We need a 3-inch cinewhoop, the small camera quadcopter with guarded propellers that a pilot flies through goggles indoors and close to people. The customer is a rental firm that hires kit to film crews, so these will be flown hard by strangers, about 300 units a year. They will bump walls and people at walking pace, 1.4 m/s, and the guards must survive that. A wall or a flat hand coming from the side must never reach a blade. When a guard does break, the hire desk has to change it with hand tools, without a soldering iron.

Take-off weight has to stay under 250 g, because of the rules for that class, and that includes the heaviest flight pack: three cells, 11.1 V, 75 g, on an XT30 plug. I want full thrust of at least three times take-off weight. It travels in a case bay 175 mm wide. It carries a 20 mm wide flight camera with M2 threads in its sides, which the pilot sets anywhere from level to 35 degrees up. It also carries our stripped action camera (main board and lens module, 12 V, 4 W) and a digital video transmitter with M2 threads on a 20 x 20 mm square.

Aim for about 90 dollars for everything we make ourselves, leaving out motors, cameras, radio gear and the circuit board. We're a small drone builder with a router, a mill, a lathe, several kinds of 3D printer and a board assembly bench. Local suppliers do laser cutting, bending, laminates, casting, extrusion, moulding and finishing.

The designer's answer:

**What 250 g and a walking-pace bump demand**

With a 75 g pack, the craft itself may weigh 175 g. At the full 250 g it weighs 2.45 N, so three times that is 7.4 N, or 1.84 N from each motor. I size for 2 N.

My mass estimate is 174 g empty and 249 g at take-off. At the full 250 g a bump at 1.4 m/s brings 0.5 x 0.25 x 1.4² = 0.245 J, which the guard must absorb.

**Propellers under the plate**

One flat plate carries everything. The motors hang under it, with the propellers below them. With the propellers above the plate, the gap between the left and right discs would be only 77.8 - 73 = 4.8 mm, and the battery would have to stand on a tower over them. Below the plate they leave its top free for the pack and the cameras, and fingers at the strap work about 20 mm above the blades.

The pack could sit lower if the rotors were spread to let it hang on edge between them. A 20 mm gap between the rings would make the craft 2 x 80.6 + 20 = 181 mm wide, too much for the 175 mm bay. So neighbouring rings share a wall, which sets the motors 77.8 mm apart, 110 mm on the diagonal. The width is 77.8 + 75.4 + 2 x 2.6 = 158.4 mm.

**Shallow rings, not ducts**

Each ring has a 75.4 mm bore, a 2.6 mm wall and a height of 9 mm. It weighs about 6.5 g. A duct 18 mm deep would double that and add some 26 g over four rings, for 275 g at take-off. Nine millimetres is enough to shield the blades from the side: the tips run 1.5 mm below the ring's top, and even the propeller screws end 5 mm above its underside.

The height comes from a corner-first bump, which one ring takes alone. At 6 mm it would store about 0.19 J, short of the 0.245 J. At 9 mm it stores an estimated 0.19 x 9/6 = 0.285 J. Grooves under the middle of the guard take the heads of the post screws.

The guard is one piece of sintered PA12. A mould this wide is hard to pay back at 300 a year. Soft TPU would survive knocks, but it is many times less stiff, and a light touch would close the 1.2 mm tip gap.

I estimate that each ring yields at about 68 N and that two front rings store 0.57 J by then. On that basis a nose-on bump peaks at 136 x √(0.245/0.57) = 89 N, or 360 m/s². The front moves about 2 x 0.245/89 = 5.5 mm, so the blades will brush the ring in such a hit.

**Four arches and four posts hold the guard**

A three-legged arch is clamped between each motor and the plate. Its two side legs end in barbed prongs that click through the guard. The middle leg slides through and runs on 10 mm as a landing foot, so its bow is the landing spring.

The arches are moulded in PA6. There are 1,200 a year, and I estimate 3.20 dollars each against 4.37 printed. The flanks have 1 degree of draft, and the shape has no undercuts, so a two-plate mould is enough.

Four turned aluminium posts, 20 mm long, tie the middle of the guard to the plate. Each has a 5 mm foot sunk in the guard. With 150 N in its screw, the foot presses on about 12 mm², or 12 MPa. A plain 3.5 mm end would press on 3 mm², or 50 MPa, too much for PA12.

**The plate: carbon instead of aluminium**

The plate is 2 mm carbon laminate, drilled and routed, with its edges sanded so that they don't cut the strap. In 7075-T6 it would weigh about 8 g more, for 257 g at take-off. Aluminium is cheaper to buy and cut, and after a crash it shows a bend where laminate can hide a crack. So the hire desk flexes each arm by hand after a crash, and changes a plate that creaks or gives.

A front arm is 5.4 mm wide and meets the waist 22 mm from the motor. Full thrust gives 2 x 22 = 44 N·mm there, over 3.6 mm³, or 12 MPa. The weave is laid at 45 degrees, along the front arms. At 500 MPa such an arm takes about 80 N on a motor before it breaks.

**Thrust and torque at each rotor**

The motors are size 1204, 5000 rpm/V, driving 73 mm three-blade propellers directly. Full thrust takes 15 mN·m, and 8 A at 1.9 mN·m per ampere gives that. Hover at 250 g averages 0.61 N a rotor. The pack lies 26 mm behind the centre, which puts the balance point roughly 10 mm back, so each rear rotor gives about 0.61 x (1 + 10/38.9) = 0.77 N. Torque follows thrust, so that is about 5.8 mN·m against 6 mN·m lasting. That is too close for a rough balance point: the rear motors' heat in a hover has to be measured before release, and they go up a size if they overheat.

Thrust pushes the bell against its bearing, not against the shaft's clip. The M2 x 6 motor screws pass 2 mm of plate and 2 mm of arch and enter the motor by 2 mm, which leaves 1.4 mm to the windings.

**Two cameras on one mount**

One sintered PA12 mount carries both cameras. Two ears squeeze the flight camera, and a sloped toe behind it stops the tilt at 0 and 35 degrees. At 360 m/s² its 11 g, centred about 6 mm from the pivot, pull 24 N·mm. Two screws at 50 N, with friction of 0.2 at 2 mm radius, hold 40 N·mm.

The action camera gets its own sintered shell, because it arrives as bare boards. The shell slides sideways into a cradle fixed at 17 degrees. Three foam pads press it with 50 mm² x 0.12 MPa = 6 N each, and a rib clicks into its back. Its filter frame snaps onto the lens ring, so scratched glass is changed without tools. That frame and the flight camera's lens hood are printed in PETG. At this volume neither repays tooling.

**One board, slung low**

Flight controller and four speed controllers share one 33 mm FR4 board. It stands corner forward on silicone grommets, screwed to the guard, with its corners 1.3 mm clear of the posts. Turned this way its edges face the motors, so each set of three wires reaches its own edge.

The motor wires run under the arms beneath tape, then through a loop that lets guard and board hang 20 mm lower. The battery leads rise through a rear window and are tied to an arm. The video transmitter hangs under the tail, and its aerial stands in a small PA12 holder made stronger than the aerial's stem. Receiver and video unit have keyed plugs.

**Order of assembly, and changing a guard**

1. Fit video unit, strap, posts, camera mount and aerial holder to the plate.
2. Clamp the arches between the motors and the plate, and stick on the receiver.
3. Screw the board, already wired to its leads, to the guard. Push the guard up over the twelve legs and screw it to the posts.
4. Plug in the signal leads, solder the motor wires, and tape them.
5. Fit the aerials and cameras, and the propellers last.

To change a guard, pull the three signal plugs, cut the battery leads' tie, undo four post screws, pinch the eight barbed legs and lower it 20 mm. That clears the feet, which need 19 mm. Then undo the four board screws.

**Check against the brief**

- Take-off under 250 g: to be tested. The pieces add up to about 166 g, and I allow 8 g for wires, solder and the board's components: 166 + 8 + 75 = 249 g. One gram to spare is less than the error of the estimate, so the first unit goes on the scale. If it is over, the action camera flies without its filter and frame, which wins back 2.1 + 2.9 = 5 g. If tests call for taller rings, at about 3 g per millimetre over all four, or for larger rear motors, that weight has to be saved elsewhere too.
- Thrust three times weight: 8 N / 2.45 N = 3.3 with all four rotors at full, to be tested on a thrust stand. Held level, the rear pair reaches its limit first, at about 2.6 times. Whether the brief means held level has to be asked; if so, the rear motors must give 3 x 0.77 = 2.3 N each.
- 175 mm bay: met, 158.4 mm wide. The leaning aerial makes the craft 179 mm long, so it has to lie along the bay.
- Bump at 1.4 m/s: to be tested, nose-on and corner-first. Nose-on it is 0.245 J against an estimated 0.57 J. Corner-first one ring takes it alone, with an estimated 0.285 J, which leaves little to spare. Release waits until one craft survives repeated corner-first bumps; a ring that cracks has to be made taller.
- Blades out of reach from the side: met for a wall or an open palm while the ring holds, which the bump test must show: the tips run 1.5 mm below its top and 3.8 mm inside its outer face. The rings are open above and below, and fingers pushed in between the legs, over a ring, can reach a blade. A label on the back of the action camera's case, some 60 mm ahead of the pack's plug, tells hirers to unplug the pack before they reach in.
- Camera tilt 0 to 35 degrees: met, with a stop at each end.
- Three-cell 75 g pack, XT30, both cameras and video unit: met, except that the action camera's 12 V isn't shown. It gets the pack's 11.1 V, 12.6 V full, so its input range has to be asked for; if that is too narrow, the board needs a 12 V regulator.
- Guard change without soldering: to be tested. The motor wires have the slack, but the plus lead has about 28 mm between board and tie and would need 41 mm, so the tie is cut and replaced.
- 90 dollars: not costed. The arches take 4 x 3.20 = 12.80 dollars; the other pieces have to be priced before release. The moulded arches and untooled prints serve it; the carbon plate costs more than an aluminium one.

Some weak spots stay open. Changing a motor does need soldering. There is no fuse or switch: the radio's disarm stops the motors, and only pulling the XT30 isolates the pack. A short could set the pack on fire, but a fuse that blew in flight would drop the craft on someone. So the first power after any soldering must come through a current limiter, and the label also tells hirers to unplug the pack after a crash. Whether the rental firm takes an unfused craft, with rings that fingers can enter, is still to be answered. A hard snag bends the video aerial.

design.py (build123d, millimetres) builds the pieces and their assembly, and ends with product, the parts list, where each made piece names the folder of its shop programs. Its other words: bodies: what moves as one, the first standing still; joins: how the copies of a body hold; joints: a tree, each at 0 in the pose drawn; holds_by: the pair that keeps a setting, or hand, or load; stops: copies that meet at the end of a range; cables: drawn only; order: each copy with the way it comes from, and how far; show: about six seconds of the product at work; in_place: wound, tied or threaded where it sits; yearly: how many are made in a year; spec: the ratings, loads, sizes and flows of such a product; drives: what moves each axis; tools: tool points with their payload; balances: it walks, flies, swims or balances. Part 1 of 2:

FILE: design.py
"""A 3-inch pusher cinewhoop. The nose points to -x, the left side to -y."""

from math import cos, radians, sin, sqrt, tan

from build123d import *


ON_BASE = (Align.CENTER, Align.CENTER, Align.MIN)
UNDER_TOP = (Align.CENTER, Align.CENTER, Align.MAX)

# Layout
WHEELBASE = 110
MOTOR_XY = WHEELBASE / 2 / sqrt(2)
CORNERS = (225, 135, 45, 315)  # bearings of the motors: front left, front right, rear right, rear left
ROTORS = ("front left rotor", "front right rotor", "rear right rotor", "rear left rotor")
SPINS = (-1, 1, -1, 1)  # 1 is anticlockwise from above
BLADE_ANGLES = (332, 35, 15, 190)
GUARD_Z, GUARD_H, WEB_Z = 10, 9, 13  # the last: where the post screws' heads sit, in grooves under the webs
PLATE_Z, PLATE_T = 37, 2
GUARD_TOP, PLATE_TOP = GUARD_Z + GUARD_H, PLATE_Z + PLATE_T

# M2 fasteners
M2, M2_PITCH, M2_CLEAR, M2_CORE, M2_PILOT = 2, 0.4, 2.2, 1.6, 1.7
HEAD_D, HEAD_H, HEAD_KEY = 3.5, 1.3, 1.3
CAP_HEAD_D, CAP_HEAD_H, CAP_HEAD_KEY = 3.8, 2, 1.5
FLANGE_D, FLANGE_T = 5, 0.4  # of the screws under the guard
NUT_AF, NUT_H = 4, 1.6

# Printed pieces hold 0.25
PRINT_CLEAR, PRINT_PLAY, PIVOT_HOLE, LEAD_IN = 2.4, 0.4, 2.3, 0.3

# Main plate; corners are (x, y, radius) on the left side
NOSE_X, NOSE_HALF, WAIST_HALF, TAIL_X = -29.5, 9.5, 25.5, 67
ARM_W, FRONT_ARM_ANGLE, REAR_ARM_ANGLE = 5.4, 45, 145
PAD_LOBE_AT, PAD_LOBE_R, PAD_CORE_R, PAD_BLEND = 4.7, 3.3, 6.2, 1.2
MOTOR_PCD, MOTOR_PCD_MOST, SHAFT_HOLE = 9, 12, 4.2  # 11xx to 15xx motor faces
TAIL_EDGE = ((40, -34.6, 0), (56.3, -11, 4), (TAIL_X, -9.7, 3))
RAIL_Y, REAR_WINDOW_FROM, REAR_WINDOW_TO, REAR_WINDOW_ARM = 12.4, 9.6, 51.4, (27, 4.5)  # the last: its corners along the arm
WINDOWS = (
    ((-16, -22, 0.9), (-2, -22, 1), (-2, -15, 1), (-7.5, -15, 3)),
    ((2.8, -22, 0.9), (13, -22, 0.9), (2.8, -17.2, 0.9)),
    ((-5, -2, 1), (-3, -6.7, 1.5), (5.5, -6.7, 1.5), (9.3, -2, 0.9)),
    ((25.3, -1.6, 1), (25.3, -9, 1), (35.5, -1.6, 0.9)),
    ((38, -1.6, 1), (32.8, -7.8, 1), (48, -7.8, 1.5), (55, -1.6, 0.9)),
)
SLOT_W = 1.6
STRAP_SLOT_X, STRAP_SLOT_Y, STRAP_SLOT_L = 2, 12.1, 13.6
CROSS_SLOT_X, CROSS_SLOT_W, CROSS_SLOT_L = 13.8, 3.4, 13.4
VENT_X, VENT_Y, VENT_L = 20.4, 4.7, 4.2
TAIL_HOLE_X, TAIL_HOLE_L, TAIL_HOLE_W = 60.9, 7, 6.4
STACK_SQUARES, STACK_HOLE = (16, 20), 2  # 16 x 16 and 20 x 20 board patterns
WHOOP_SQUARE, WHOOP_SQUARE_MOST = 25.5, 26.5  # whoop board patterns, corner forward
WHOOP_R = WHOOP_SQUARE / sqrt(2)

# Guard
RING_BORE, BRIDGE_R = 75.4, 21
RING_WALL = 2.6
RING_R = RING_BORE / 2 + RING_WALL
BOSS_W, BOSS_L, BOSS_R, BOSS_HOLE, BOSS_BLEND = 7.6, 6, 43, 1.8, 1.5
SOCKET_R, SOCKET_T, SOCKET_W = 40.3, 2.8, 5.1  # 0.15 clear of a leg's tenon all round
WEB_FROM, WEB_TO, WEB_W = 14.5, 36, 22  # the webs that fill the corners between the rings
POST_R, POST_D, POST_L, POST_CHAMFER = 22.8, 3.5, 20, 0.2
POST_THREAD, POST_DRILLED, DRILL_POINT = 5.5, 6.5, 118
POST_FOOT_D, POST_FOOT_H = 5, 1  # sunk in the guard, it spreads the screw's 150 N to 12 MPa
POST_SINK, POST_SEAT_D = GUARD_TOP - (PLATE_Z - POST_L), POST_FOOT_D + PRINT_PLAY

# Arch; profiles are (radius, depth under the plate)
HUB_R, HUB_T, HUB_HOLE, HUB_BLEND, HUB_BLEND_TO = 7.8, 2, 3.2, 2.5, 12
LEG_SPREAD, LEG_ROOT_W, LEG_END_W, RIB_W = 72, 5.4, 3.8, 2  # widths at the level of the plate
DRAFT, TENON_LEAN = 1, 2
TENON_T, TENON_L, SHOULDER = 2.2, GUARD_H + 0.2, 1
TENON_SHIFT = TENON_L * tan(radians(TENON_LEAN))
TENON_FROM = SOCKET_R - (TENON_T + TENON_SHIFT) / 2
LEG_DROP = PLATE_Z - GUARD_TOP
LEG_TOP = ((HUB_BLEND_TO, 0), (25, 1.4), (31, 4), (36, 8.1), (39.5, 13.1), (TENON_FROM + TENON_T, LEG_DROP))
LEG_UNDER = ((HUB_BLEND_TO, HUB_T), (24.6, 3.4), (30, 5.8), (34.2, 9.5), (36.9, 13.9), (TENON_FROM - SHOULDER, LEG_DROP))
RIB_UNDER = ((HUB_BLEND_TO, 2.9), (24.4, 4.3), (29.6, 6.6), (33.7, 9.9), (37.6, 13.9))
RIB_TOP = ((35, 8.8), (30.5, 5), (25, 2.4), (HUB_R, 1))  # inside the bow
# A side leg's tenon is slit into two prongs, which bend 0.4 each: a thumb clicks it in with 6 N, a pinch frees it
BARB_W, BARB_L, BARB_TIP_W, BARB_TIP_T, PRONG_SLIT, PRONG_L = 5.9, 2.2, 4.4, 1.8, 2.2, 6.2
FOOT_W, FOOT_TIP = 4.6, 1.8  # the foot slides in its socket, so that its bow is the landing spring

# Motor, size 1204; heights from its mounting face
MOTOR_Z = PLATE_Z - HUB_T
MOTOR_H, BELL_D, BASE_T, BASE_ARM_W, BASE_D = 13, 15.4, 2.4, 3.8, 13.4
STATOR_D, STATOR_H, STATOR_Z, TEETH, TOOTH_W = 12, 4, 4.6, 9, 1.1  # the motor screws end 1.4 short of the coils
TUBE_D, TUBE_H, YOKE_D, COIL_W, COIL_L, COIL_OVER = 5.2, 9.6, 6.4, 2.3, 2.1, 1.2
POLES, AIR_GAP, MAGNET_T, MAGNET_ARC = 12, 0.2, 1, 24
FLUX_RING_H, CAP_T, SEAT_D, SEAT_H, CAP_WINDOWS, CAP_WINDOW_R = 6.4, 1, 7.8, 2.6, 6, 5.4
SHAFT_D, SHAFT_OUT, CLIP_GROOVE_D, CLIP_T, CLIP_Z = 1.5, 4.5, 1.1, 0.3, 0.6
BEARING_D, BEARING_W, BEARING_RACE_D = 4, 2, 2.75
BEARING_ZS = (1.2, TUBE_H - BEARING_W)

# Propeller; sections are (radius, chord, blade angle, depth of the chord's middle, thickness)
PROP_D, BLADES, PROP_HUB_D, PROP_HUB_H, PROP_SCREW_SPAN = 73, 3, 9.6, 5.5, 5  # T-mount
PROP_Z = MOTOR_Z - MOTOR_H
# The trailing edges lie level with the hub's underside, and the tips run 1.5 below the ring's top
BLADE_SECTIONS = ((4, 4.6, 38, 2.9, 1.4), (8, 8.4, 31, 2.9, 1.2), (13, 12, 25, 2.9, 1), (20, 11.6, 20, 3.3, 0.9),
                  (27, 9.8, 16, 4, 0.8), (33, 7, 13, 4.6, 0.6), (PROP_D / 2 - 0.1, 3, 12, 5, 0.5))

# Control board
BOARD_W, BOARD_T, BOARD_HOLE, BOARD_ANGLE = 33, 1.6, 3, 45
BOARD_CORNER, BOARD_MOUTH = 8, 2.2  # the grommets' holes open to the corners, which float 1.3 clear of the posts
GROMMET_D, GROMMET_H = 4.4, 2.4  # each of its two flanges
BOARD_Z = GUARD_TOP + GROMMET_H
BOARD_TOP = BOARD_Z + BOARD_T
PHASE_PAD_R, PHASE_PITCH = 15.1, 4.6  # three pads at the middle of each edge
BATTERY_PADS, BATTERY_HOLE = ((14.3, 8.6), (8.6, 14.3)), 2  # plus, minus
PORT_PITCH, VIDEO_PORT, RADIO_PORT, ACTION_PORT = 1.7, (14.3, -8.6), (-14.3, -8.6), (-8.6, 14.3)  # squares of solder holes

# Flight camera, 20 mm class; sizes from its pivot, x rearward
PIVOT_X, PIVOT_Z, EYE_TILT, EYE_TILT_MOST = -40, 42, 20, 35
EYE_W, EYE_H, EYE_FRONT, EYE_BACK, EYE_LID, EYE_DROP, EYE_HOLE_STEP = 20, 18.4, 4.7, 5.7, 1.5, 3.1, 5.5
EYE_LENS_D, EYE_LENS_L = 14, 9
EYE_SEAM_X, EYE_SEAM = -3, 0.25  # where its front plate meets the case
LENS_THREAD, LENS_PITCH, LENS_NECK = 12, 0.5, 2  # S-mount, M12 x 0.5
HOOD_NECK_D, HOOD_NECK_L, HOOD_D, HOOD_L, HOOD_RIM = 16.4, 8.4, 26, 13.6, 3
HOOD_PANE_D, PANE_T, PANE_SINK = 23.6, 1, 0.2

# Action camera; sizes from its rear lower edge, x rearward
CASE_X, CASE_Z, CASE_TILT = -19.5, 45.1, 17
CASE_T, CASE_H, CASE_LEFT, CASE_RIGHT, CASE_CHEEK, CASE_WALL = 9.5, 37.5, -21.5, 29.5, -23, 1.2
CASE_CORNER, CASE_BEVEL, CHEEK_FROM, CHEEK_TO = 2, 0.8, 18.5, 33.5
LENS_Y, LENS_Z, LENS_RING_D, LENS_RING_L, LENS_D = -11.5, 26, 21, 6.8, 14
BLOCK_W, BLOCK_FROM, BLOCK_TO, BLOCK_L, SENSOR_ROOM = 16.6, 14.5, 35.5, 10.3, 17
CASE_BOSS_D, BACK_BOSS_D, TOP_SCREW_Z, TOP_BOSS_L = 5, 4.2, 38.6, 3
CORNER_SCREW = (-17.6, 3.4)
SUNK_SCREWS = ((25.3, 4.2), (25.3, 27.5))
CASE_SCREWS = (CORNER_SCREW, *SUNK_SCREWS)
CHIP_WINDOWS = ((21.5, 16, 9.5, 12), (8.5, 20, 12, 13.5), (-7, 9.5, 10.5, 8.5))  # y, z, width, height
BUTTON_YS, BUTTON_PITCH = (17, 23.5), 6.5  # a fingertip clears the mount's hook
BUTTON_SLIT, BUTTON_DROP = 0.7, 6.5  # the slits run on down the front, so that the buttons bend easily
PAD_W, PAD_T, PAD_ROOM = 10, 1.5, 1  # foam that holds the image sensor forward, squeezed by a third
LABEL_L, LABEL_W, LABEL_T, LABEL_AT = 28, 9, 0.15, (14, 26)  # on the case's back, in the gap under the mount's hook
MAIN_X, MAIN_T = -6.4, 0.8  # the camera's main board
LAMP_X, LAMP_YS = -4.5, (10.5, 17)
USB_W, USB_T, USB_L, USB_DEPTH = 8.9, 3.2, 7.35, 6.2  # USB-C receptacle
USB_X, USB_Z = -3, 10.2  # it passes over the corner screw's boss
FEED_Y, FEED_Z, FEED_W, FEED_H = 17, 9, 6.2, 3.4  # its three-pin power socket
FILTER_W, FILTER_H, FILTER_T, FILTER_RIM, FILTER_SLEEVE_D = 37, 26.5, 3.6, 1.1, 24.6
FINGERS, FINGER_T, FINGER_W, FINGER_GAP = 3, 1.1, 3.4, 0.8
FINGER_FROM, FINGER_ARC, FINGER_BARB_ARC = -35, 60, 15
FINGER_BARB, FINGER_BARB_Z, FINGER_LAND, FINGER_LEAD, FINGER_FLANK = 0.8, 4.5, 0.4, 30, 55  # angles from the lens's axis
KEY_W, KEY_L = 2.4, 2.6  # under the lens ring, it keeps the filter square

# Camera mount; heights from the plate
MOUNT_HALF, MOUNT_BACK, MOUNT_WALL, MOUNT_CORNER, BUTTRESS_H, BUTTRESS_RISE = 9.5, -12, 1.4, 2, 10.5, 7
MOUNT_ROOT, HOOK_T = 3.4, 2.1  # the front wall at its foot, and the hook's walls
BUTTRESS_WINDOW = ((-16.6, 3, 0.6), (-13.4, 3, 0.6), (-13.4, 8.4, 0.6), (-15, 9.6, 0.6))
EAR_T, EAR_H, EAR_TIP, EAR_ROOT, EAR_BLEND = 2.5, 6.2, -43, -26, -22
BAND_FROM, BACK_WALL_H, HOOK_L = -2.7, 20, 6.5
GRIP_L, GRIP_W, GRIP_T, GRIP_ROOM = 10, 5, 2, 1.4
DETENT_Y, DETENT_L, DETENT_CATCH, DETENT_LAND = 4, 4, 0.7, 0.6
MOUNT_WINDOW = (4.9, 21, 5, 10)  # y, z, width, height
MOUNT_SCREW_X, MOUNT_SCREW_Y, MOUNT_FLOOR = -24, 6, 2.2

# Tail: video unit, aerials and their holder
VIDEO_X, VIDEO_SQUARE, VIDEO_W, VIDEO_PILLARS = 42, 20, 28, 24  # 20 x 20 pattern
VIDEO_GAP, VIDEO_LID, VIDEO_PCB, VIDEO_CORE, VIDEO_FLOOR, VIDEO_CORE_W = 1.5, 1.6, 0.9, 4.4, 3.2, 26.4
VIDEO_USB_X, VIDEO_USB_DROP, VIDEO_USB_SINK, VIDEO_THREAD = -4.5, 6.6, 0.4, 5
GROOVES, GROOVE_PITCH, GROOVE_W = 7, 2.2, 0.9
HOLDER_X, HOLDER_Y = 62.3, 7
HOLDER_EYE_D, HOLDER_T, HOLDER_SEAT, FORK_W, FORK_BLEND = 6.6, 4.4, 3.6, 4.8, 1.5  # stout, so that the aerial's stem bends first
MAST_X, MAST_RAKE, MAST_TUBE_D, MAST_TUBE_L = 70.3, 23.5, 6.6, 14
MAST_D, MAST_FROM, MAST_L, MAST_HEAD_D, MAST_HEAD_L = 3.8, 4, 49.5, 11.6, 13.5
MAST_COLLAR_D, MAST_COLLAR_L = 5.2, 2
DIPOLE_L, DIPOLE_D, DIPOLE_CAP_D, DIPOLE_CAP_L = 156, 1.8, 3, 13
DIPOLE_BODY_W, DIPOLE_BODY_H, DIPOLE_BODY_L = 5.2, 4, 30
TIE_W, TIE_T, TIE_HEAD = 2.5, 0.9, (4, 4.4, 3.2)
LEAD_TIE_AT, LEAD_TIE_YS, LEAD_RISE, LEAD_SLANT = 21, (6.7, 4.4), 33, 14  # the battery leads are tied beside the rear right arm
RECEIVER_L, RECEIVER_W, RECEIVER_T, RECEIVER_Y = 18, 11, 3.4, -4.5

# Strap, tape and plugs
STRAP_X, STRAP_W, STRAP_T = 22.8, 15, 1
BATTERY_X = 26  # the middle of a pack 45 long that lies just behind the action camera
STRAP_FOLD, STRAP_END = -19, -11
STRAP_BOW = ((15.6, 45.5), (13.5, 51), (6, 53.2), (-3, 51.3), (-14, 44.3))  # (y, z), slack with no battery in it
BUCKLE_WIRE, BUCKLE_Y, BUCKLE_Z, BUCKLE_SPAN = 1.3, -9.5, 41.6, 10
TAPE_FROM, TAPE_L, TAPE_T, PHASE_WIRE = (12, 14), 9.5, 0.25, 0.9  # from the front and the rear motors
XT30_AT, XT30_WAY, XT30_ACROSS = (49.8, 24, 54.7), (0.85, 0.25, 0.45), (-0.4, 1, 0.2)
XT30_L, XT30_W, XT30_T, XT30_PITCH = 10.5, 10.2, 5.2, 5
BATTERY_WIRE, SLEEVE_D, SLEEVE_L, SIGNAL_WIRE, COAX = 2.2, 2.9, 14, 0.8, 1.2
CAPACITOR_D, CAPACITOR_L, CAPACITOR_Y, CAPACITOR_PITCH = 6.3, 11, 11.5, 2.5
CAPACITOR_PADS, CAPACITOR_LEG, CAPACITOR_HOLE = ((11.4, 9.9), (9.9, 11.4)), 0.6, 0.7
CAPACITOR_RISE, LEG_SLEEVE_D, SOLDER_H, BEAD_Y, BEAD_D = 4.4, 1.1, 0.6, 4.6, 5  # sleeved, and bedded in silicone
LINK_AT, LINK_W, LINK_T, LINK_L, LINK_PITCH = (-0.4, 4, 47), 5, 3, 6, 1.25
PLUG_W, PLUG_T, PLUG_IN, PLUG_OUT, PLUG_KEY = 6, 2.2, 2.5, 2, 0.8  # four pins, at the video unit and the receiver
VIDEO_PLUG_Y, RECEIVER_PLUG_X, PLUG_GRIP = 5.5, -3.6, 0.04


def toward(angle, length, start=(0, 0), left=0):
    """The point that lies length from start at that bearing, and left to its left."""
    c, s = cos(radians(angle)), sin(radians(angle))
    return (start[0] + length * c - left * s, start[1] + length * s + left * c)


def port_holes(centre):
    """The four solder holes of one of the board's ports."""
    return [(centre[0] + i * PORT_PITCH / 2, centre[1] + k * PORT_PITCH / 2) for k in (-1, 1) for i in (-1, 1)]


def rounded(*corners):
    """A polygon through corners (x, y, radius)."""
    with BuildSketch() as shape:
        Polygon(*[corner[:2] for corner in corners], align=None)
        for x, y, radius in corners:
            if radius:
                fillet(shape.vertices().sort_by_distance((x, y))[0], radius)
    return shape.sketch


MOTORS = [toward(corner, WHEELBASE / 2) for corner in CORNERS]
POSTS = [toward(angle, POST_R) for angle in (0, 90, 180, 270)]
BOARD_SCREWS = [toward(angle, WHOOP_R) for angle in (0, 90, 180, 270)]
VIDEO_SCREWS = [(VIDEO_X + i * VIDEO_SQUARE / 2, k * VIDEO_SQUARE / 2) for i in (-1, 1) for k in (-1, 1)]
MOUNT_SCREWS = [(MOUNT_SCREW_X, k * MOUNT_SCREW_Y) for k in (-1, 1)]
HOLDER_SCREWS = [(HOLDER_X, k * HOLDER_Y) for k in (-1, 1)]
ARM_ANGLES = (FRONT_ARM_ANGLE, -FRONT_ARM_ANGLE, -REAR_ARM_ANGLE, REAR_ARM_ANGLE)
# The foam pads' backs, from the action case: under the hook, behind its lip, and at the foot of the back wall
GRIP_PADS = [Location((GRIP_W / 2 + PRINT_PLAY - CASE_T, (BAND_FROM + MOUNT_HALF) / 2, CASE_H + GRIP_ROOM), (180, 0, 0)),
             Location((GRIP_ROOM, (BAND_FROM + MOUNT_HALF) / 2, CASE_H - HOOK_L / 2), (0, -90, 0)),
             Location((GRIP_ROOM, 0, (GRIP_W + PRINT_PLAY) / 2), (0, -90, 0))]
# The sockets' mouths, from the video unit and the receiver; z points out of them
VIDEO_SOCKET = Location((-VIDEO_CORE_W / 2, VIDEO_PLUG_Y, -VIDEO_GAP - VIDEO_LID - VIDEO_PCB - VIDEO_CORE / 2), (0, -90, 90))
RECEIVER_SOCKET = Location((RECEIVER_PLUG_X, -RECEIVER_W / 2, -RECEIVER_T / 2), (90, 0, 0))


# Frame

def make_main_plate():
    front, rear = MOTORS[0], MOTORS[3]

    def arm_edge(motor, angle, left, y):
        x0, y0 = toward(angle, 0, motor, left)
        return (x0 + (y - y0) / tan(radians(angle)), y)

    half = ARM_W / 2
    outline = rounded(
        (NOSE_X, 0, 0), (NOSE_X, -NOSE_HALF, 2), (*arm_edge(front, FRONT_ARM_ANGLE, half, -NOSE_HALF), 2),
        (*toward(FRONT_ARM_ANGLE, 0, front, half), 0), (*toward(FRONT_ARM_ANGLE, 0, front, -half), 0),
        (*arm_edge(front, FRONT_ARM_ANGLE, -half, -WAIST_HALF), 2), (*arm_edge(rear, REAR_ARM_ANGLE, half, -WAIST_HALF), 2),
        (*toward(REAR_ARM_ANGLE, 0, rear, half), 0), *TAIL_EDGE, (TAIL_X, 0, 0))
    inner, outer = (toward(REAR_ARM_ANGLE, length, rear, -half) for length in REAR_WINDOW_ARM)
    rear_window = rounded((REAR_WINDOW_FROM, -RAIL_Y, 0.9), (*inner, 6), (*outer, 7), (REAR_WINDOW_TO, -RAIL_Y, 2.8))
    with BuildPart() as plate:
        with BuildSketch() as plan:
            add(outline)
            for motor, corner in ((front, CORNERS[0]), (rear, CORNERS[3])):  # motor pads
                with Locations(motor):
                    Circle(PAD_CORE_R)
                    SlotArc(Edge.make_circle(PAD_LOBE_AT, start_angle=corner - 45, end_angle=corner + 45), 2 * PAD_LOBE_R)
                    with PolarLocations(PAD_LOBE_AT, 2, corner + 135, 180):
                        Circle(PAD_LOBE_R)
            add(rear_window, mode=Mode.SUBTRACT)
            notches = [v for v in plan.face().outer_wire().vertices() for motor in (front, rear)
                       if (Vector(v) - Vector(motor)).length < PAD_LOBE_AT + PAD_LOBE_R - 0.01]
            fillet(notches, PAD_BLEND)
            for corners in WINDOWS:
                add(rounded(*corners), mode=Mode.SUBTRACT)
            with Locations((STRAP_SLOT_X, -STRAP_SLOT_Y)):
                SlotOverall(STRAP_SLOT_L, SLOT_W, mode=Mode.SUBTRACT)
            with Locations((VENT_X, -VENT_Y)):
                SlotOverall(VENT_L, SLOT_W, rotation=90, mode=Mode.SUBTRACT)
            mirror(about=Plane.XZ)
            with Locations((CROSS_SLOT_X, 0)):
                SlotOverall(CROSS_SLOT_L, CROSS_SLOT_W, rotation=90, mode=Mode.SUBTRACT)
            a, b, w = TAIL_HOLE_X - TAIL_HOLE_L / 2, TAIL_HOLE_X + TAIL_HOLE_L / 2, TAIL_HOLE_W / 2
            add(rounded((a, -w, 3), (b, -w, 1.8), (b, w, 1.8), (a, w, 3)), mode=Mode.SUBTRACT)
            with Locations(*MOTORS), PolarLocations((MOTOR_PCD + MOTOR_PCD_MOST) / 4, 4):
                SlotCenterToCenter((MOTOR_PCD_MOST - MOTOR_PCD) / 2, M2_CLEAR, mode=Mode.SUBTRACT)
            with PolarLocations((WHOOP_SQUARE + WHOOP_SQUARE_MOST) / 2 / sqrt(2), 4):
                SlotCenterToCenter((WHOOP_SQUARE_MOST - WHOOP_SQUARE) / sqrt(2), STACK_HOLE, mode=Mode.SUBTRACT)
        extrude(amount=PLATE_T)
        with Locations(*MOTORS):
            Hole(SHAFT_HOLE / 2)
        with Locations(*POSTS, *VIDEO_SCREWS, *MOUNT_SCREWS, *HOLDER_SCREWS):
            Hole(M2_CLEAR / 2)
        for square in STACK_SQUARES:
            with GridLocations(square, square, 2, 2):
                Hole(STACK_HOLE / 2)
    return plate.part


def make_guard():
    bridge_at = MOTOR_XY + sqrt((RING_R + BRIDGE_R) ** 2 - MOTOR_XY ** 2)
    legs = [Location((*motor, 0), corner + k * LEG_SPREAD) for motor, corner in zip(MOTORS, CORNERS) for k in (-1, 0, 1)]
    with BuildSketch() as bridge:  # an arc that touches two neighbouring rings
        with Locations((bridge_at, 0)):
            Circle(BRIDGE_R + RING_WALL)
            Circle(BRIDGE_R, mode=Mode.SUBTRACT)
        Polygon((bridge_at, 0), (MOTOR_XY, MOTOR_XY), (MOTOR_XY, -MOTOR_XY), align=None, mode=Mode.INTERSECT)
    with BuildPart() as socket:  # the room for a tenon, with its lead-in and the boss's cross hole
        for z, more in ((0, 0), (GUARD_H - LEAD_IN, 0), (GUARD_H, 2 * LEAD_IN)):
            with BuildSketch(Plane.XY.offset(z)), Locations((SOCKET_R, 0)):
                Rectangle(SOCKET_T + more, SOCKET_W + more)
        loft(ruled=True)
        with Locations((SOCKET_R, 0, GUARD_H / 2)):
            Cylinder(BOSS_HOLE / 2, BOSS_L, rotation=(0, 90, 0))
    with BuildPart() as guard:
        with BuildSketch() as plan:
            with Locations(*MOTORS):
                Circle(RING_R)
            with Locations(*legs), Locations((BOSS_R - BOSS_L / 2, 0)):
                RectangleRounded(BOSS_L, BOSS_W, 0.5)
            fillet([plan.vertices().sort_by_distance((leg * Pos(RING_R, k * BOSS_W / 2)).position)[0] for leg in legs for k in (-1, 1)], BOSS_BLEND)
            with PolarLocations(0, 4):
                add(bridge.sketch)
            with PolarLocations((WEB_FROM + WEB_TO) / 2, 4):
                Rectangle(WEB_TO - WEB_FROM, WEB_W)
            with Locations(*MOTORS):
                Circle(RING_BORE / 2, mode=Mode.SUBTRACT)
        extrude(amount=GUARD_H)
        with BuildSketch():  # grooves under the webs, for the post screws' heads
            for turn in (0, 90):
                SlotCenterToCenter(2 * POST_R, FLANGE_D + PRINT_PLAY, rotation=turn)
        extrude(amount=WEB_Z - GUARD_Z, mode=Mode.SUBTRACT)
        with Locations(*legs):
            add(socket.part, mode=Mode.SUBTRACT)
        with Locations(*[(*at, GUARD_H) for at in POSTS]):
            CounterSinkHole(POST_SEAT_D / 2, POST_SEAT_D / 2 + LEAD_IN, POST_SINK, 90)
            Hole(PRINT_CLEAR / 2)
        with Locations(*[(*at, GUARD_H) for at in BOARD_SCREWS]):
            CounterSinkHole(M2_PILOT / 2, M2_PILOT / 2 + LEAD_IN, counter_sink_angle=90)
    return guard.part


def leg_underside():
    """A leg's side toward the motor, from the hub to the end of its tenon, as (radius, height)."""
    bow = [(r, -depth) for r, depth in LEG_UNDER]
    return bow, [bow[-1], (TENON_FROM, -LEG_DROP), (TENON_FROM + TENON_SHIFT, -LEG_DROP - TENON_L)]


def prong_slit():
    """The room between a side leg's prongs, drawn out along the leg."""
    depth = PRONG_L + BARB_L + 1
    half, spread = PRONG_SLIT / 2, depth * tan(radians(DRAFT))
    with BuildPart() as slit:
        with BuildSketch(Plane.YZ.offset(SOCKET_R)), Locations((0, PRONG_L - TENON_L - LEG_DROP - 0.1)):
            add(rounded((-half, 0, 0.8), (-half - spread, -depth, 0), (half + spread, -depth, 0), (half, 0, 0.8)))
        extrude(amount=TENON_T, both=True)
    return slit.part


def arch_leg(foot):
    """One leg along +x: a ribbed bow, a shoulder on the guard, and a tenon through it that ends in a foot or in two barbed prongs."""
    top, rib, rib_top = ([(r, -depth) for r, depth in row] for row in (LEG_TOP, RIB_UNDER, RIB_TOP))
    under, tenon = leg_underside()
    root, end, end_z = HUB_R - 1, TENON_FROM + TENON_SHIFT + TENON_T / 2, -LEG_DROP - TENON_L
    tip = ((end_z, TENON_T, FOOT_W), (-PLATE_Z, FOOT_TIP, FOOT_TIP)) if foot else ((end_z, TENON_T, BARB_W), (end_z - BARB_L, BARB_TIP_T, BARB_TIP_W))
    with BuildPart() as leg:
        with BuildSketch(Plane.XZ):
            with BuildLine():
                Spline(*top, tangents=((1, 0), (0.2, -1)))
                Polyline(*tenon, (end + TENON_T / 2, end_z), top[-1])
                Spline(*under, tangents=((1, 0), (0.15, -1)))
                Polyline(under[0], (root, -HUB_T), (root, 0), top[0])
            make_face()
        extrude(amount=LEG_ROOT_W, both=True)
        for z in (1, end_z - 1):  # the flanks
            with BuildSketch(Plane.XY.offset(z)):
                grown = -z * tan(radians(DRAFT))
                Polygon(*[(r, k * (width / 2 + grown)) for r, width, k in
                          ((0, LEG_ROOT_W, -1), (BOSS_R, LEG_END_W, -1), (BOSS_R, LEG_END_W, 1), (0, LEG_ROOT_W, 1))], align=None)
        loft(mode=Mode.INTERSECT)
        with BuildSketch(Plane.XZ):
            with BuildLine():
                spine = Spline(*rib, tangents=((1, 0), (0.7, -1)))
                Polyline(spine @ 1, *rib_top, rib[0])
            make_face()
        extrude(amount=RIB_W / 2, both=True)
        for z, thick, wide in tip:
            with BuildSketch(Plane.XY.offset(z)), Locations((end, 0)):
                Rectangle(thick, wide)
        loft()
        if foot:
            fillet(leg.edges().group_by(Axis.Z)[0], 0.6)
        else:
            add(prong_slit(), mode=Mode.SUBTRACT)
    return leg.part


def make_arch():
    foot, side = arch_leg(True), arch_leg(False)
    with BuildPart() as arch:
        with BuildSketch() as hub:
            Circle(HUB_R)
            with PolarLocations(HUB_BLEND_TO, 3, -LEG_SPREAD, 3 * LEG_SPREAD):
                Rectangle(HUB_BLEND_TO, LEG_ROOT_W - 0.2, align=(Align.MAX, Align.CENTER))
            fillet([v for v in hub.vertices() if abs(Vector(v).length - HUB_R) < 0.01], HUB_BLEND)
        extrude(amount=-HUB_T)
        add(foot)
        with Locations(Rot(Z=LEG_SPREAD), Rot(Z=-LEG_SPREAD)):
            add(side)
        Hole(HUB_HOLE / 2)
        with PolarLocations(MOTOR_PCD / 2, 4, 45):
            Hole(PRINT_CLEAR / 2)
    return arch.part


def make_post():
    with BuildPart() as post:
        Cylinder(POST_D / 2, POST_L, align=ON_BASE)
        Cylinder(POST_FOOT_D / 2, POST_FOOT_H, align=ON_BASE)
        rims = post.edges().filter_by(GeomType.CIRCLE).sort_by(Axis.Z)
        chamfer([rims[0], rims[-1]], POST_CHAMFER)
        with Locations(Pos(Z=POST_L), Rot(X=180)):  # tapped M2 from both ends
            CounterBoreHole(M2_CORE / 2, M2 / 2, POST_THREAD, POST_DRILLED)
            with Locations((0, 0, -POST_DRILLED)):
                Cone(0, M2_CORE / 2, M2_CORE / 2 / tan(radians(DRILL_POINT / 2)), align=UNDER_TOP, mode=Mode.SUBTRACT)
    return post.part


def detent_section():
    """The rib that holds the action case, seen from above; x = 0 is the case's back."""
    root = DETENT_LAND / 2 + DETENT_CATCH + PRINT_PLAY
    return rounded((PRINT_PLAY, root, 0), (-DETENT_CATCH, DETENT_LAND / 2, 0), (-DETENT_CATCH, -DETENT_LAND / 2, 0), (PRINT_PLAY, -root, 0))


def make_camera_mount():
    cradle = Location((CASE_X, 0, CASE_Z - PLATE_TOP), (0, CASE_TILT, 0))
    front = (cradle * Pos(-CASE_T - MOUNT_ROOT, 0, 0)).position
    back = (cradle * Pos(PRINT_PLAY, 0, BUTTRESS_RISE)).position
    rear, lip, top, open_to = PRINT_PLAY + MOUNT_WALL, PRINT_PLAY + HOOK_T, CASE_H + PRINT_PLAY + HOOK_T, CASE_H - HOOK_L
    outside = EYE_W / 2 + EAR_T
    toe_x = PIVOT_X + EYE_BACK + EYE_LID
    toe_z = PIVOT_Z - PLATE_TOP - (EYE_BACK + EYE_LID) * tan(radians(EYE_TILT_MOST / 2))
    with BuildPart() as mount:
        with BuildSketch(Plane.XZ):  # foot and buttress
            add(rounded((NOSE_X, 0, 0), (MOUNT_BACK, 0, 0), (MOUNT_BACK, BUTTRESS_H, 2), (back.X, back.Z, 0), (front.X, front.Z, 0), (NOSE_X, EAR_H, 0)))
        extrude(amount=MOUNT_HALF, both=True)
        fillet(mount.edges().filter_by(Axis.Z).group_by(Axis.X)[-1], MOUNT_CORNER / 2)
        with BuildSketch(Plane.XZ):
            add(rounded(*BUTTRESS_WINDOW))
        extrude(amount=MOUNT_HALF, both=True, mode=Mode.SUBTRACT)
        with BuildSketch(Plane.XZ):  # toe that the flight camera's back lies on at each end of its tilt
            Polygon((toe_x, 0), (NOSE_X, 0), (NOSE_X, toe_z + (NOSE_X - toe_x) / tan(radians(EYE_TILT_MOST))), (toe_x, toe_z), align=None)
        extrude(amount=EYE_W / 2, both=True)
        with BuildSketch():  # ears for a 20 mm camera
            Polygon((EAR_TIP, EYE_W / 2), (NOSE_X, EYE_W / 2), (NOSE_X, 0), (EAR_BLEND, 0), (EAR_BLEND, MOUNT_HALF),
                    (EAR_ROOT, outside), (EAR_TIP, outside), align=None)
            mirror(about=Plane.XZ)
        extrude(amount=EAR_H)
        fillet(mount.edges().filter_by(Axis.Y).group_by(Axis.X)[0], 2.4)
        with BuildSketch(Plane(cradle * Location(Plane.XZ))):
            add(rounded((-CASE_T - MOUNT_ROOT, 0, 0), (rear, 0, 0), (rear, open_to, 0), (lip, open_to, 0),
                        (lip, top, MOUNT_CORNER), (-CASE_T - HOOK_T, top, MOUNT_CORNER)))
        extrude(amount=MOUNT_HALF, both=True)
        with Locations(cradle):
            with Locations((PRINT_PLAY, 0, 0)):
                Box(CASE_T + PRINT_PLAY, 40, CASE_H + PRINT_PLAY, align=(Align.MAX, Align.CENTER, Align.MIN), mode=Mode.SUBTRACT)
            with Locations((0, BAND_FROM - 10, BLOCK_FROM - 0.5)):  # room for the lens block
                Box(40, 20, CASE_H, align=ON_BASE, mode=Mode.SUBTRACT)
            with Locations((0, 0, BACK_WALL_H)):  # the back is open under the hook
                Box(8, 40, open_to - BACK_WALL_H, align=ON_BASE, mode=Mode.SUBTRACT)
            with Locations((-CASE_T, LENS_Y, LENS_Z)):
                Cylinder(FILTER_SLEEVE_D / 2 + PRINT_PLAY, 8, rotation=(0, 90, 0), mode=Mode.SUBTRACT)
            with Locations((-CASE_T / 2 + 3, MOUNT_HALF, CASE_H)):  # notch that shows the camera's first lamp
                Box(4.4, 5, 6, mode=Mode.SUBTRACT)
            with Locations(*GRIP_PADS):
                Box(GRIP_W + PRINT_PLAY, GRIP_L + PRINT_PLAY, GRIP_ROOM - PRINT_PLAY, align=ON_BASE, mode=Mode.SUBTRACT)
        with BuildSketch(Plane(cradle * Pos(0, DETENT_Y, BACK_WALL_H))):
            add(detent_section())
        extrude(amount=-DETENT_L)
        with BuildSketch(Plane(cradle * Location(Plane.YZ.offset(-CASE_T)))), Locations(MOUNT_WINDOW[:2]):
            RectangleRounded(*MOUNT_WINDOW[2:], 1.2)
        extrude(amount=-MOUNT_ROOT, mode=Mode.SUBTRACT)
        with Locations((PIVOT_X, 0, PIVOT_Z - PLATE_TOP)):
            Cylinder(PIVOT_HOLE / 2, 40, rotation=(90, 0, 0), mode=Mode.SUBTRACT)
        with BuildSketch(Plane.XY.offset(MOUNT_FLOOR)), Locations(*MOUNT_SCREWS):  # nut traps
            RegularPolygon((NUT_AF + 0.3) / 2, 6, major_radius=False)
        extrude(amount=8, mode=Mode.SUBTRACT)
        with Locations(*MOUNT_SCREWS):
            Cylinder(PRINT_CLEAR / 2, MOUNT_FLOOR, align=ON_BASE, mode=Mode.SUBTRACT)
        with Locations((-POST_R, 0)):  # room for the front post's screw
            Cylinder(HEAD_D / 2 + PRINT_PLAY, HEAD_H + 0.5, align=ON_BASE, mode=Mode.SUBTRACT)
    return mount.part


def make_cradle_pad():
    with BuildPart() as pad:
        Box(GRIP_W, GRIP_L, GRIP_T, align=ON_BASE)
    return pad.part


def make_aerial_holder():
    mast = Location((MAST_X, 0, 0), (0, MAST_RAKE, 0))
    with BuildPart() as holder:
        with BuildSketch() as fork:
            for eye in HOLDER_SCREWS:
                SlotArc(Edge.make_line(eye, (MAST_X + 0.6, eye[1] / 6)), FORK_W)
            with Locations(*HOLDER_SCREWS):
                Circle(HOLDER_EYE_D / 2)
            fillet(fork.vertices().filter_by_position(Axis.X, HOLDER_X - HOLDER_EYE_D / 3, MAST_X - 1), FORK_BLEND)
        extrude(amount=HOLDER_T)
        with Locations(mast):
            with Locations((0, 0, MAST_TUBE_L)):
                Cylinder(MAST_TUBE_D / 2, MAST_TUBE_L + 3, align=UNDER_TOP)
            with Locations((0, 0, MAST_FROM)):
                Cylinder((MAST_D + PRINT_PLAY) / 2, MAST_TUBE_L, align=ON_BASE, mode=Mode.SUBTRACT)
            Cylinder(MAST_D / 2 - 0.5, 3 * MAST_FROM, mode=Mode.SUBTRACT)  # way for the lead
        split(bisect_by=Plane.XY)
        with Locations((TAIL_X + 2.5, 0)):  # tunnel for the cable tie and the lead
            Box(13, TIE_W + PRINT_PLAY, TIE_T + PRINT_PLAY, align=ON_BASE, mode=Mode.SUBTRACT)
        with Locations(*[(*eye, HOLDER_T) for eye in HOLDER_SCREWS]):
            CounterBoreHole(PRINT_CLEAR / 2, (HEAD_D + PRINT_PLAY) / 2, HOLDER_T - HOLDER_SEAT)
    return holder.part


# Motor and propeller

def make_motor_base():
    with BuildPart() as base:
        with BuildSketch():
            SlotOverall(BASE_D, BASE_ARM_W)
            SlotOverall(BASE_D, BASE_ARM_W, rotation=90)
            Circle(3.8)
        extrude(amount=BASE_T)
        Cylinder(TUBE_D / 2, TUBE_H, align=ON_BASE)
        Hole(BEARING_D / 2 - 0.3)
        Cylinder(BEARING_D / 2, BEARING_ZS[0] + BEARING_W, align=ON_BASE, mode=Mode.SUBTRACT)
        with Locations((0, 0, BEARING_ZS[1])):
            Cylinder(BEARING_D / 2, BEARING_W, align=ON_BASE, mode=Mode.SUBTRACT)
        with PolarLocations(MOTOR_PCD / 2, 4):
            Hole(M2 / 2)
    return base.part


def make_motor_stator():
    with BuildPart() as stator:
        with BuildSketch(Plane.XY.offset(STATOR_Z)):
            Circle(STATOR_D / 2)
            Circle(STATOR_D / 2 - 0.45, mode=Mode.SUBTRACT)
            with PolarLocations(STATOR_D / 2, TEETH, 180 / TEETH):  # slot openings
                Rectangle(2, 0.9, mode=Mode.SUBTRACT)
            with PolarLocations(STATOR_D / 2 - 1.7, TEETH):
                Rectangle(3, TOOTH_W)
            Circle(YOKE_D / 2)
            Circle(TUBE_D / 2, mode=Mode.SUBTRACT)
        extrude(amount=STATOR_H)
    return stator.part


def make_motor_windings():
    with BuildPart() as coil:
        with BuildSketch(Plane.YZ.offset(YOKE_D / 2 + 0.1)), Locations((0, STATOR_Z + STATOR_H / 2)):
            RectangleRounded(COIL_W, STATOR_H + 2 * COIL_OVER, 1)
            Rectangle(TOOTH_W, STATOR_H, mode=Mode.SUBTRACT)
        extrude(amount=COIL_L)
    with BuildPart() as windings:
        with PolarLocations(0, TEETH):
            add(coil.part)
        with Locations((0, 0, STATOR_Z - 0.5)):  # the wires that link the coils
            Cylinder(YOKE_D / 2 + 0.6, 0.6)
            Cylinder(YOKE_D / 2 - 0.2, 0.6, mode=Mode.SUBTRACT)
    return windings.part


def make_motor_flux_ring():
    with BuildPart() as ring:
        with BuildSketch(Plane.XY.offset(STATOR_Z)):
            Circle(BELL_D / 2)
            Circle(STATOR_D / 2 + AIR_GAP + MAGNET_T, mode=Mode.SUBTRACT)
        extrude(amount=FLUX_RING_H)
    return ring.part


def make_motor_magnet():
    with BuildPart() as magnet:
        with BuildSketch(Plane.XZ), Locations((STATOR_D / 2 + AIR_GAP, STATOR_Z + 0.1)):
            Rectangle(MAGNET_T, STATOR_H, align=(Align.MIN, Align.MIN))
        revolve(revolution_arc=MAGNET_ARC)
    return magnet.part


def make_motor_cap():
    rim = STATOR_Z + FLUX_RING_H
    with BuildPart() as cap:
        with Locations((0, 0, rim)):
            Cylinder(BELL_D / 2, CAP_T, align=ON_BASE)
        chamfer(cap.edges().sort_by(Axis.Z)[-1], 0.6)
        with BuildSketch(Plane.XY.offset(rim)), PolarLocations(CAP_WINDOW_R, CAP_WINDOWS):  # cooling windows
            SlotOverall(3.8, 2, rotation=90)
        extrude(amount=CAP_T, mode=Mode.SUBTRACT)
        with Locations((0, 0, MOTOR_H)):
            Cylinder(SEAT_D / 2, SEAT_H, align=UNDER_TOP)
            Cylinder(BEARING_RACE_D / 2 - 0.3, MOTOR_H - TUBE_H, align=UNDER_TOP)
        Hole(SHAFT_D / 2)
        with Locations((0, 0, MOTOR_H)), PolarLocations(PROP_SCREW_SPAN / 2, 2):
            Hole(M2 / 2, SEAT_H)
    return cap.part


def make_motor_shaft():
    with BuildPart() as shaft:
        with Locations((0, 0, 0.2)):
            Cylinder(SHAFT_D / 2, MOTOR_H + SHAFT_OUT - 0.2, align=ON_BASE)
        chamfer(shaft.edges().filter_by(GeomType.CIRCLE), 0.15)
        with BuildSketch(Plane.XY.offset(CLIP_Z)):
            Circle(SHAFT_D)
            Circle(CLIP_GROOVE_D / 2, mode=Mode.SUBTRACT)
        extrude(amount=CLIP_T, mode=Mode.SUBTRACT)
    return shaft.part


def make_motor_clip():
    with BuildPart() as clip:
        with BuildSketch(Plane.XY.offset(CLIP_Z)):
            Circle(1.4)
            Circle(CLIP_GROOVE_D / 2, mode=Mode.SUBTRACT)
            Polygon((0, 0), (2, -1.6), (2, 1.6), align=None, mode=Mode.SUBTRACT)
        extrude(amount=CLIP_T)
    return clip.part


def make_motor_washer():
    with BuildPart() as washer:
        with BuildSketch(Plane.XY.offset(CLIP_Z + CLIP_T)):
            Circle(BEARING_RACE_D / 2 - 0.1)
            Circle(SHAFT_D / 2, mode=Mode.SUBTRACT)
        extrude(amount=BEARING_ZS[0] - CLIP_Z - CLIP_T)
    return washer.part


def make_bearing_ring(bore, outside):
    with BuildPart() as ring:
        Cylinder(outside / 2, BEARING_W, align=ON_BASE)
        Hole(bore / 2)
    return ring.part


def make_propeller(spin):
    """Three blades that blow down when turned that way; the seat is at z = 0."""
    with BuildPart() as blade:
        for radius, chord, angle, depth, thick in BLADE_SECTIONS:
            with BuildSketch(Plane.YZ.offset(radius)):
                with BuildLine(Location((0, -depth, 0), spin * angle)):
                    nose, tail = spin * chord / 2, -spin * chord / 2
                    Spline((nose, 0.1), (nose / 2, 0.9 * thick), (0, thick), (tail / 2, 0.7 * thick), (tail, 0.1))
                    Line((tail, 0.1), (tail, -0.15))
                    Spline((tail, -0.15), (0, 0.1 * thick), (nose, -0.2))
                    Line((nose, -0.2), (nose, 0.1))
                make_face()
        loft()
    with BuildPart() as propeller:
        Cylinder(PROP_HUB_D / 2, PROP_HUB_H, align=UNDER_TOP)
        with PolarLocations(0, BLADES):
            add(blade.part)
        Hole(SHAFT_D / 2)
        with PolarLocations(PROP_SCREW_SPAN / 2, 2):
            Hole(M2_CLEAR / 2)
    return propeller.part


# Control board

def make_control_board():
    with BuildPart() as board:
        with BuildSketch():
            RectangleRounded(BOARD_W, BOARD_W, BOARD_CORNER)
            with PolarLocations(WHOOP_R, 4, 45):
                Rectangle(BOARD_HOLE, BOARD_MOUTH, align=(Align.MIN, Align.CENTER), mode=Mode.SUBTRACT)
        extrude(amount=BOARD_T)
        with GridLocations(WHOOP_SQUARE, WHOOP_SQUARE, 2, 2):
            Hole(BOARD_HOLE / 2)
        with Locations(*BATTERY_PADS):
            Hole(BATTERY_HOLE / 2)
        with Locations(*CAPACITOR_PADS):
            Hole(CAPACITOR_HOLE / 2)
    return board.part


def make_grommet():
    with BuildPart() as grommet:
        Cylinder(GROMMET_D / 2, GROMMET_H, align=UNDER_TOP)
        Cylinder(BOARD_HOLE / 2, BOARD_T, align=ON_BASE)
        with Locations((0, 0, BOARD_T)):
            Cylinder(GROMMET_D / 2, GROMMET_H, align=ON_BASE)
        Hole(M2 / 2)
    return grommet.part


# Flight camera

def make_flight_camera_case():
    with BuildPart() as case:
        with BuildSketch(Plane.YZ.offset(-EYE_FRONT)), Locations((0, -EYE_DROP)):
            RectangleRounded(EYE_W, EYE_H, 2)
        extrude(amount=EYE_FRONT + EYE_BACK)
        chamfer(case.edges().group_by(Axis.X)[0], 0.5)
        with BuildSketch(Plane.YZ.offset(EYE_SEAM_X)), Locations((0, -EYE_DROP)):
            Rectangle(EYE_W + 1, EYE_H + 1)
            RectangleRounded(EYE_W - 2 * EYE_SEAM, EYE_H - 2 * EYE_SEAM, 2 - EYE_SEAM, mode=Mode.SUBTRACT)
        extrude(amount=EYE_SEAM, mode=Mode.SUBTRACT)
        with Locations((EYE_BACK, 0, -EYE_DROP)):  # room for the sensor board
            Box(2 * EYE_BACK + 5, EYE_W - 8, EYE_H - 4, mode=Mode.SUBTRACT)
        with BuildSketch(Plane.YZ.offset(-EYE_FRONT)), Locations((0, -EYE_DROP)):
            Circle(LENS_THREAD / 2)
        extrude(amount=LENS_NECK + 0.2, mode=Mode.SUBTRACT)
        with Locations((0, 0, 0), (0, 0, -EYE_HOLE_STEP)):
            Cylinder(M2 / 2, EYE_W, rotation=(90, 0, 0), mode=Mode.SUBTRACT)
    return case.part


def make_flight_camera_back():
    with BuildPart() as back:
        with BuildSketch(Plane.YZ.offset(EYE_BACK)), Locations((0, -EYE_DROP)):
            RectangleRounded(EYE_W, EYE_H, 2)
        extrude(amount=EYE_LID)
        with Locations((EYE_BACK, 0, -EYE_DROP)):  # the sensor board's stack
            Box(5, EYE_W - 8.4, EYE_H - 4.4, align=(Align.MAX, Align.CENTER, Align.CENTER))
    return back.part


def make_lens(diameter, length):
    with BuildPart() as lens:
        with BuildSketch(Plane.XZ):
            with BuildLine():
                rim = Polyline((0, length + 1), (0, -LENS_NECK), (LENS_THREAD / 2, -LENS_NECK), (LENS_THREAD / 2, 0), (diameter / 2, 0),
                               (diameter / 2, length - 0.4), (diameter / 2 - 0.4, length), (diameter / 2 - 2, length))
                TangentArc(rim @ 0, rim @ 1, tangent=(1, 0))
            make_face()
        revolve()
    return lens.part


def make_lens_hood():
    bore, seat = (EYE_LENS_D + PRINT_PLAY) / 2, (HOOD_PANE_D + PRINT_PLAY) / 2
    floor = HOOD_L - PANE_T - PANE_SINK
    with BuildPart() as hood:
        with BuildSketch(Plane.XZ):
            add(rounded((bore, 0, 0), (HOOD_NECK_D / 2, 0, 0), (HOOD_NECK_D / 2, HOOD_NECK_L - 1.2, 3), (HOOD_D / 2, HOOD_L - HOOD_RIM + 0.8, 0),
                        (HOOD_D / 2, HOOD_L, 0), (seat, HOOD_L, 0), (seat, floor, 0), (seat - 1, floor, 0), (bore, HOOD_NECK_L + 0.8, 0)))
        revolve()
    return hood.part


def make_hood_window():
    with BuildPart() as pane:
        Cylinder(HOOD_PANE_D / 2, PANE_T, align=ON_BASE)
    return pane.part


# Action camera

def case_outline(inset=0):
    """The case seen along its lens."""
    c = CASE_CORNER
    with BuildSketch() as outline:
        Polygon((CASE_LEFT + c, 0), (CASE_RIGHT - c, 0), (CASE_RIGHT, c), (CASE_RIGHT, CASE_H - c), (CASE_RIGHT - c, CASE_H),
                (CASE_CHEEK + 2 * c, CASE_H), (CASE_CHEEK, CHEEK_TO), (CASE_CHEEK, CHEEK_FROM + 1), (CASE_LEFT, CHEEK_FROM - 1), (CASE_LEFT, c), align=None)
        if inset:
            offset(amount=-inset, kind=Kind.INTERSECTION)
    return outline.sketch


def barb_section():
    """A finger's barb, and the groove that takes it, as (radius, height over the case's face)."""
    ring, land_to = LENS_RING_D / 2, FINGER_BARB_Z + FINGER_LAND
    low, high = FINGER_BARB_Z - FINGER_BARB / tan(radians(FINGER_FLANK)), land_to + FINGER_BARB / tan(radians(FINGER_LEAD))
    return rounded((ring - 0.2, low, 0), (ring, low, 0), (ring + FINGER_BARB, FINGER_BARB_Z, 0),
                   (ring + FINGER_BARB, land_to, 0), (ring, high, 0), (ring - 0.2, high, 0))

def lens_ring():
    """The ring round the lens with its curved fingers and its key, along z from the case's face; x is up."""
    outer, low = LENS_RING_D / 2, LENS_RING_L - FINGER_W - FINGER_GAP
    inner = outer - FINGER_T - FINGER_GAP
    with BuildPart() as ring:
        Cylinder(outer, LENS_RING_L, align=ON_BASE)
        chamfer(ring.edges().sort_by(Axis.Z)[-1], LEAD_IN)
        for k in range(FINGERS):
            side = Plane.XZ.rotated((0, 0, FINGER_FROM + 360 / FINGERS * k))
            with BuildSketch(side), Locations((inner, low)):  # slit behind and under the finger
                Rectangle(FINGER_GAP, FINGER_W + FINGER_GAP, align=(Align.MIN, Align.MIN))
                Rectangle(outer - inner + 1, FINGER_GAP, align=(Align.MIN, Align.MIN))
            revolve(revolution_arc=FINGER_ARC, mode=Mode.SUBTRACT)
            with BuildSketch(side):
                add(barb_section())
            revolve(revolution_arc=FINGER_BARB_ARC)
        with Locations((0, 0, low)), PolarLocations(inner, FINGERS, FINGER_FROM):  # gap at each finger's tip
            Box(outer - inner + 1, FINGER_GAP, LENS_RING_L, align=(Align.MIN, Align.MAX, Align.MIN), mode=Mode.SUBTRACT)
        with Locations((-FILTER_SLEEVE_D / 2, 0)):
            Box(FILTER_SLEEVE_D / 2 - outer + FINGER_T / 2, KEY_W, KEY_L, align=(Align.MIN, Align.CENTER, Align.MIN))
    return ring.part


def make_case_front():
    face, depth, ring = Plane.YZ.offset(-CASE_T), CASE_T - CASE_WALL, lens_ring()
    with BuildPart() as shell:
        with BuildSketch(face):
            add(case_outline())
            with Locations((LENS_Y, TOP_SCREW_Z)):
                Circle(CASE_BOSS_D / 2)
        extrude(amount=depth)
        with BuildSketch(face.offset(CASE_WALL)):
            add(case_outline(CASE_WALL))
        extrude(amount=depth, mode=Mode.SUBTRACT)
        with BuildSketch(face), Locations(*CASE_SCREWS):  # seats of the main board
            Circle(CASE_BOSS_D / 2 + 0.3)
        extrude(amount=CASE_T + MAIN_X)
        with Locations(Location((-CASE_T, LENS_Y, LENS_Z), (0, -90, 0))):
            add(ring)
        with BuildSketch(face), Locations((LENS_Y, LENS_Z)):
            Circle((LENS_D + PRINT_PLAY) / 2)
        extrude(amount=LENS_RING_L, both=True, mode=Mode.SUBTRACT)
        with BuildSketch(face):
            for y, z, width, height in CHIP_WINDOWS:
                with Locations((y, z)):
                    RectangleRounded(width, height, 1)
            with Locations((LENS_Y, TOP_SCREW_Z), *CASE_SCREWS):
                Circle(PRINT_CLEAR / 2)
        extrude(amount=depth, mode=Mode.SUBTRACT)
        with BuildSketch(face), Locations(*SUNK_SCREWS):
            Circle(HEAD_D / 2 + 0.2)
        extrude(amount=HEAD_H, mode=Mode.SUBTRACT)
        with Locations((-CASE_WALL, CASE_LEFT, USB_Z)):
            Box(2 * (USB_T + 0.5), 6, USB_W + 0.5, mode=Mode.SUBTRACT)
        with Locations((-CASE_WALL, sum(BUTTON_YS) / 2, CASE_H)):  # slits that free the two buttons
            Box(2 * BUTTON_SLIT, 2 * BUTTON_PITCH, 2 * CASE_WALL, mode=Mode.SUBTRACT)
            with GridLocations(0, BUTTON_PITCH, 1, 3):
                Box(2 * CASE_T, BUTTON_SLIT, 2 * BUTTON_DROP, mode=Mode.SUBTRACT)
        with Locations(*[(LAMP_X, y, CASE_H) for y in LAMP_YS]):  # windows of the two lamps
            Box(1.4, 2.4, 2 * CASE_WALL, mode=Mode.SUBTRACT)
    return shell.part


def make_case_back():
    face = Plane.YZ.offset(-CASE_WALL)
    left, right = LENS_Y - BLOCK_W / 2, LENS_Y + BLOCK_W / 2
    with BuildPart() as shell:
        with BuildSketch(face):
            add(case_outline())
        extrude(amount=CASE_WALL)
        chamfer(shell.edges().group_by(Axis.X)[-1].sort_by(Axis.Y)[-1], CASE_BEVEL)  # lead-in for the cradle's pads
        with BuildSketch(Plane.YZ):  # block over the image sensor
            add(rounded((left, BLOCK_FROM, 1), (right, BLOCK_FROM, 1), (right, BLOCK_TO, 1), (left, BLOCK_TO, 4)))
        extrude(amount=BLOCK_L)
        fillet(shell.edges().group_by(Axis.X)[-1], 0.8)
        with BuildSketch(Plane.YZ), Locations((LENS_Y + 1.5, (CASE_H + LENS_Z) / 2)):  # rib over the sensor's ribbon
            RectangleRounded(6, CASE_H - LENS_Z - 0.4, 0.6)
        extrude(amount=BLOCK_L + 0.9)
        with BuildSketch(face), Locations((LENS_Y, TOP_SCREW_Z)):
            Circle(CASE_BOSS_D / 2)
        extrude(amount=CASE_WALL + TOP_BOSS_L)
        with BuildSketch(face), Locations(*CASE_SCREWS):
            Circle(BACK_BOSS_D / 2)
        extrude(amount=MAIN_X + MAIN_T + CASE_WALL)
        with BuildSketch(face), Locations((LENS_Y, LENS_Z - 1)):
            RectangleRounded(BLOCK_W - 2 * CASE_WALL, SENSOR_ROOM, 2.5)
        extrude(amount=BLOCK_L, mode=Mode.SUBTRACT)
        with BuildSketch(Plane.YZ):
            with Locations((LENS_Y, TOP_SCREW_Z), *CASE_SCREWS):
                Circle(M2_PILOT / 2)
            with Locations((FEED_Y, FEED_Z)):
                Rectangle(FEED_W + 0.5, FEED_H + 0.5)
            with Locations((DETENT_Y, BACK_WALL_H - DETENT_L / 2)):  # slot for the mount's rib
                Rectangle(DETENT_LAND + 2 * DETENT_CATCH, DETENT_L + 1)
        extrude(amount=-MAIN_X, both=True, mode=Mode.SUBTRACT)
    return shell.part


def make_action_board():
    with BuildPart() as board:
        with BuildSketch(Plane.YZ.offset(MAIN_X)):
            add(case_outline(CASE_WALL + 0.3))
            with Locations((LENS_Y - 3, LENS_Z + 3)):
                Rectangle(BLOCK_W + 6, BLOCK_W + 8, mode=Mode.SUBTRACT)
            with Locations(*CASE_SCREWS):
                Circle(M2_CLEAR / 2, mode=Mode.SUBTRACT)
        extrude(amount=MAIN_T)
        with BuildSketch(Plane.YZ.offset(MAIN_X)):  # chips, cooled through the windows
            for y, z, width, height in CHIP_WINDOWS:
                with Locations((y, z)):
                    Rectangle(width - 1.4, height - 1.4)
        extrude(amount=-2.4)
        with BuildSketch(Plane.YZ.offset(MAIN_X)), Locations((FEED_Y, FEED_Z)):  # power socket
            Rectangle(FEED_W, FEED_H)
        extrude(amount=-MAIN_X - 0.2)
        with Locations(*[(MAIN_X + MAIN_T, y, CASE_H - CASE_WALL - 1.6) for y in BUTTON_YS]):  # switches
            Box(3.4, 4, 2.6, align=(Align.MIN, Align.CENTER, Align.CENTER))
        with Locations((MAIN_X + MAIN_T, CASE_LEFT + 5, USB_Z)):  # riser of the USB socket
            Box(USB_X - USB_T / 2 - MAIN_X - MAIN_T, 5, USB_W - USB_T, align=(Align.MIN, Align.CENTER, Align.CENTER))
    return board.part


def make_usb_socket():
    """A USB-C receptacle with its mouth at y = 0, facing -y."""
    with BuildPart() as socket:
        with BuildSketch(Plane.XZ):
            SlotOverall(USB_W, USB_T)
        extrude(amount=-USB_L)
        with BuildSketch(Plane.XZ):
            SlotOverall(USB_W - 0.6, USB_T - 0.6)
            Rectangle(6.6, 0.7, mode=Mode.SUBTRACT)
        extrude(amount=-USB_DEPTH, mode=Mode.SUBTRACT)
    return socket.part


def make_action_sensor():
    with BuildPart() as sensor:
        with BuildSketch(Plane.YZ.offset(-CASE_T + CASE_WALL)), Locations((LENS_Y, LENS_Z - 1)):
            RectangleRounded(BLOCK_W - 2 * CASE_WALL - 0.6, SENSOR_ROOM - 0.6, 2.5)
        extrude(amount=CASE_T + BLOCK_L - 2 * CASE_WALL - PAD_ROOM)
        with BuildSketch(Plane.YZ.offset(-CASE_T + CASE_WALL)), Locations((LENS_Y, LENS_Z)):
            Circle(LENS_THREAD / 2)
        extrude(amount=CASE_T, mode=Mode.SUBTRACT)
    return sensor.part


def make_sensor_pad():
    with BuildPart() as pad:
        Box(PAD_T, PAD_W, PAD_W, align=(Align.MIN, Align.CENTER, Align.CENTER))
    return pad.part


def make_warning_label():
    with BuildPart() as label:
        Box(LABEL_T, LABEL_L, LABEL_W, align=(Align.MIN, Align.CENTER, Align.CENTER))
    return label.part
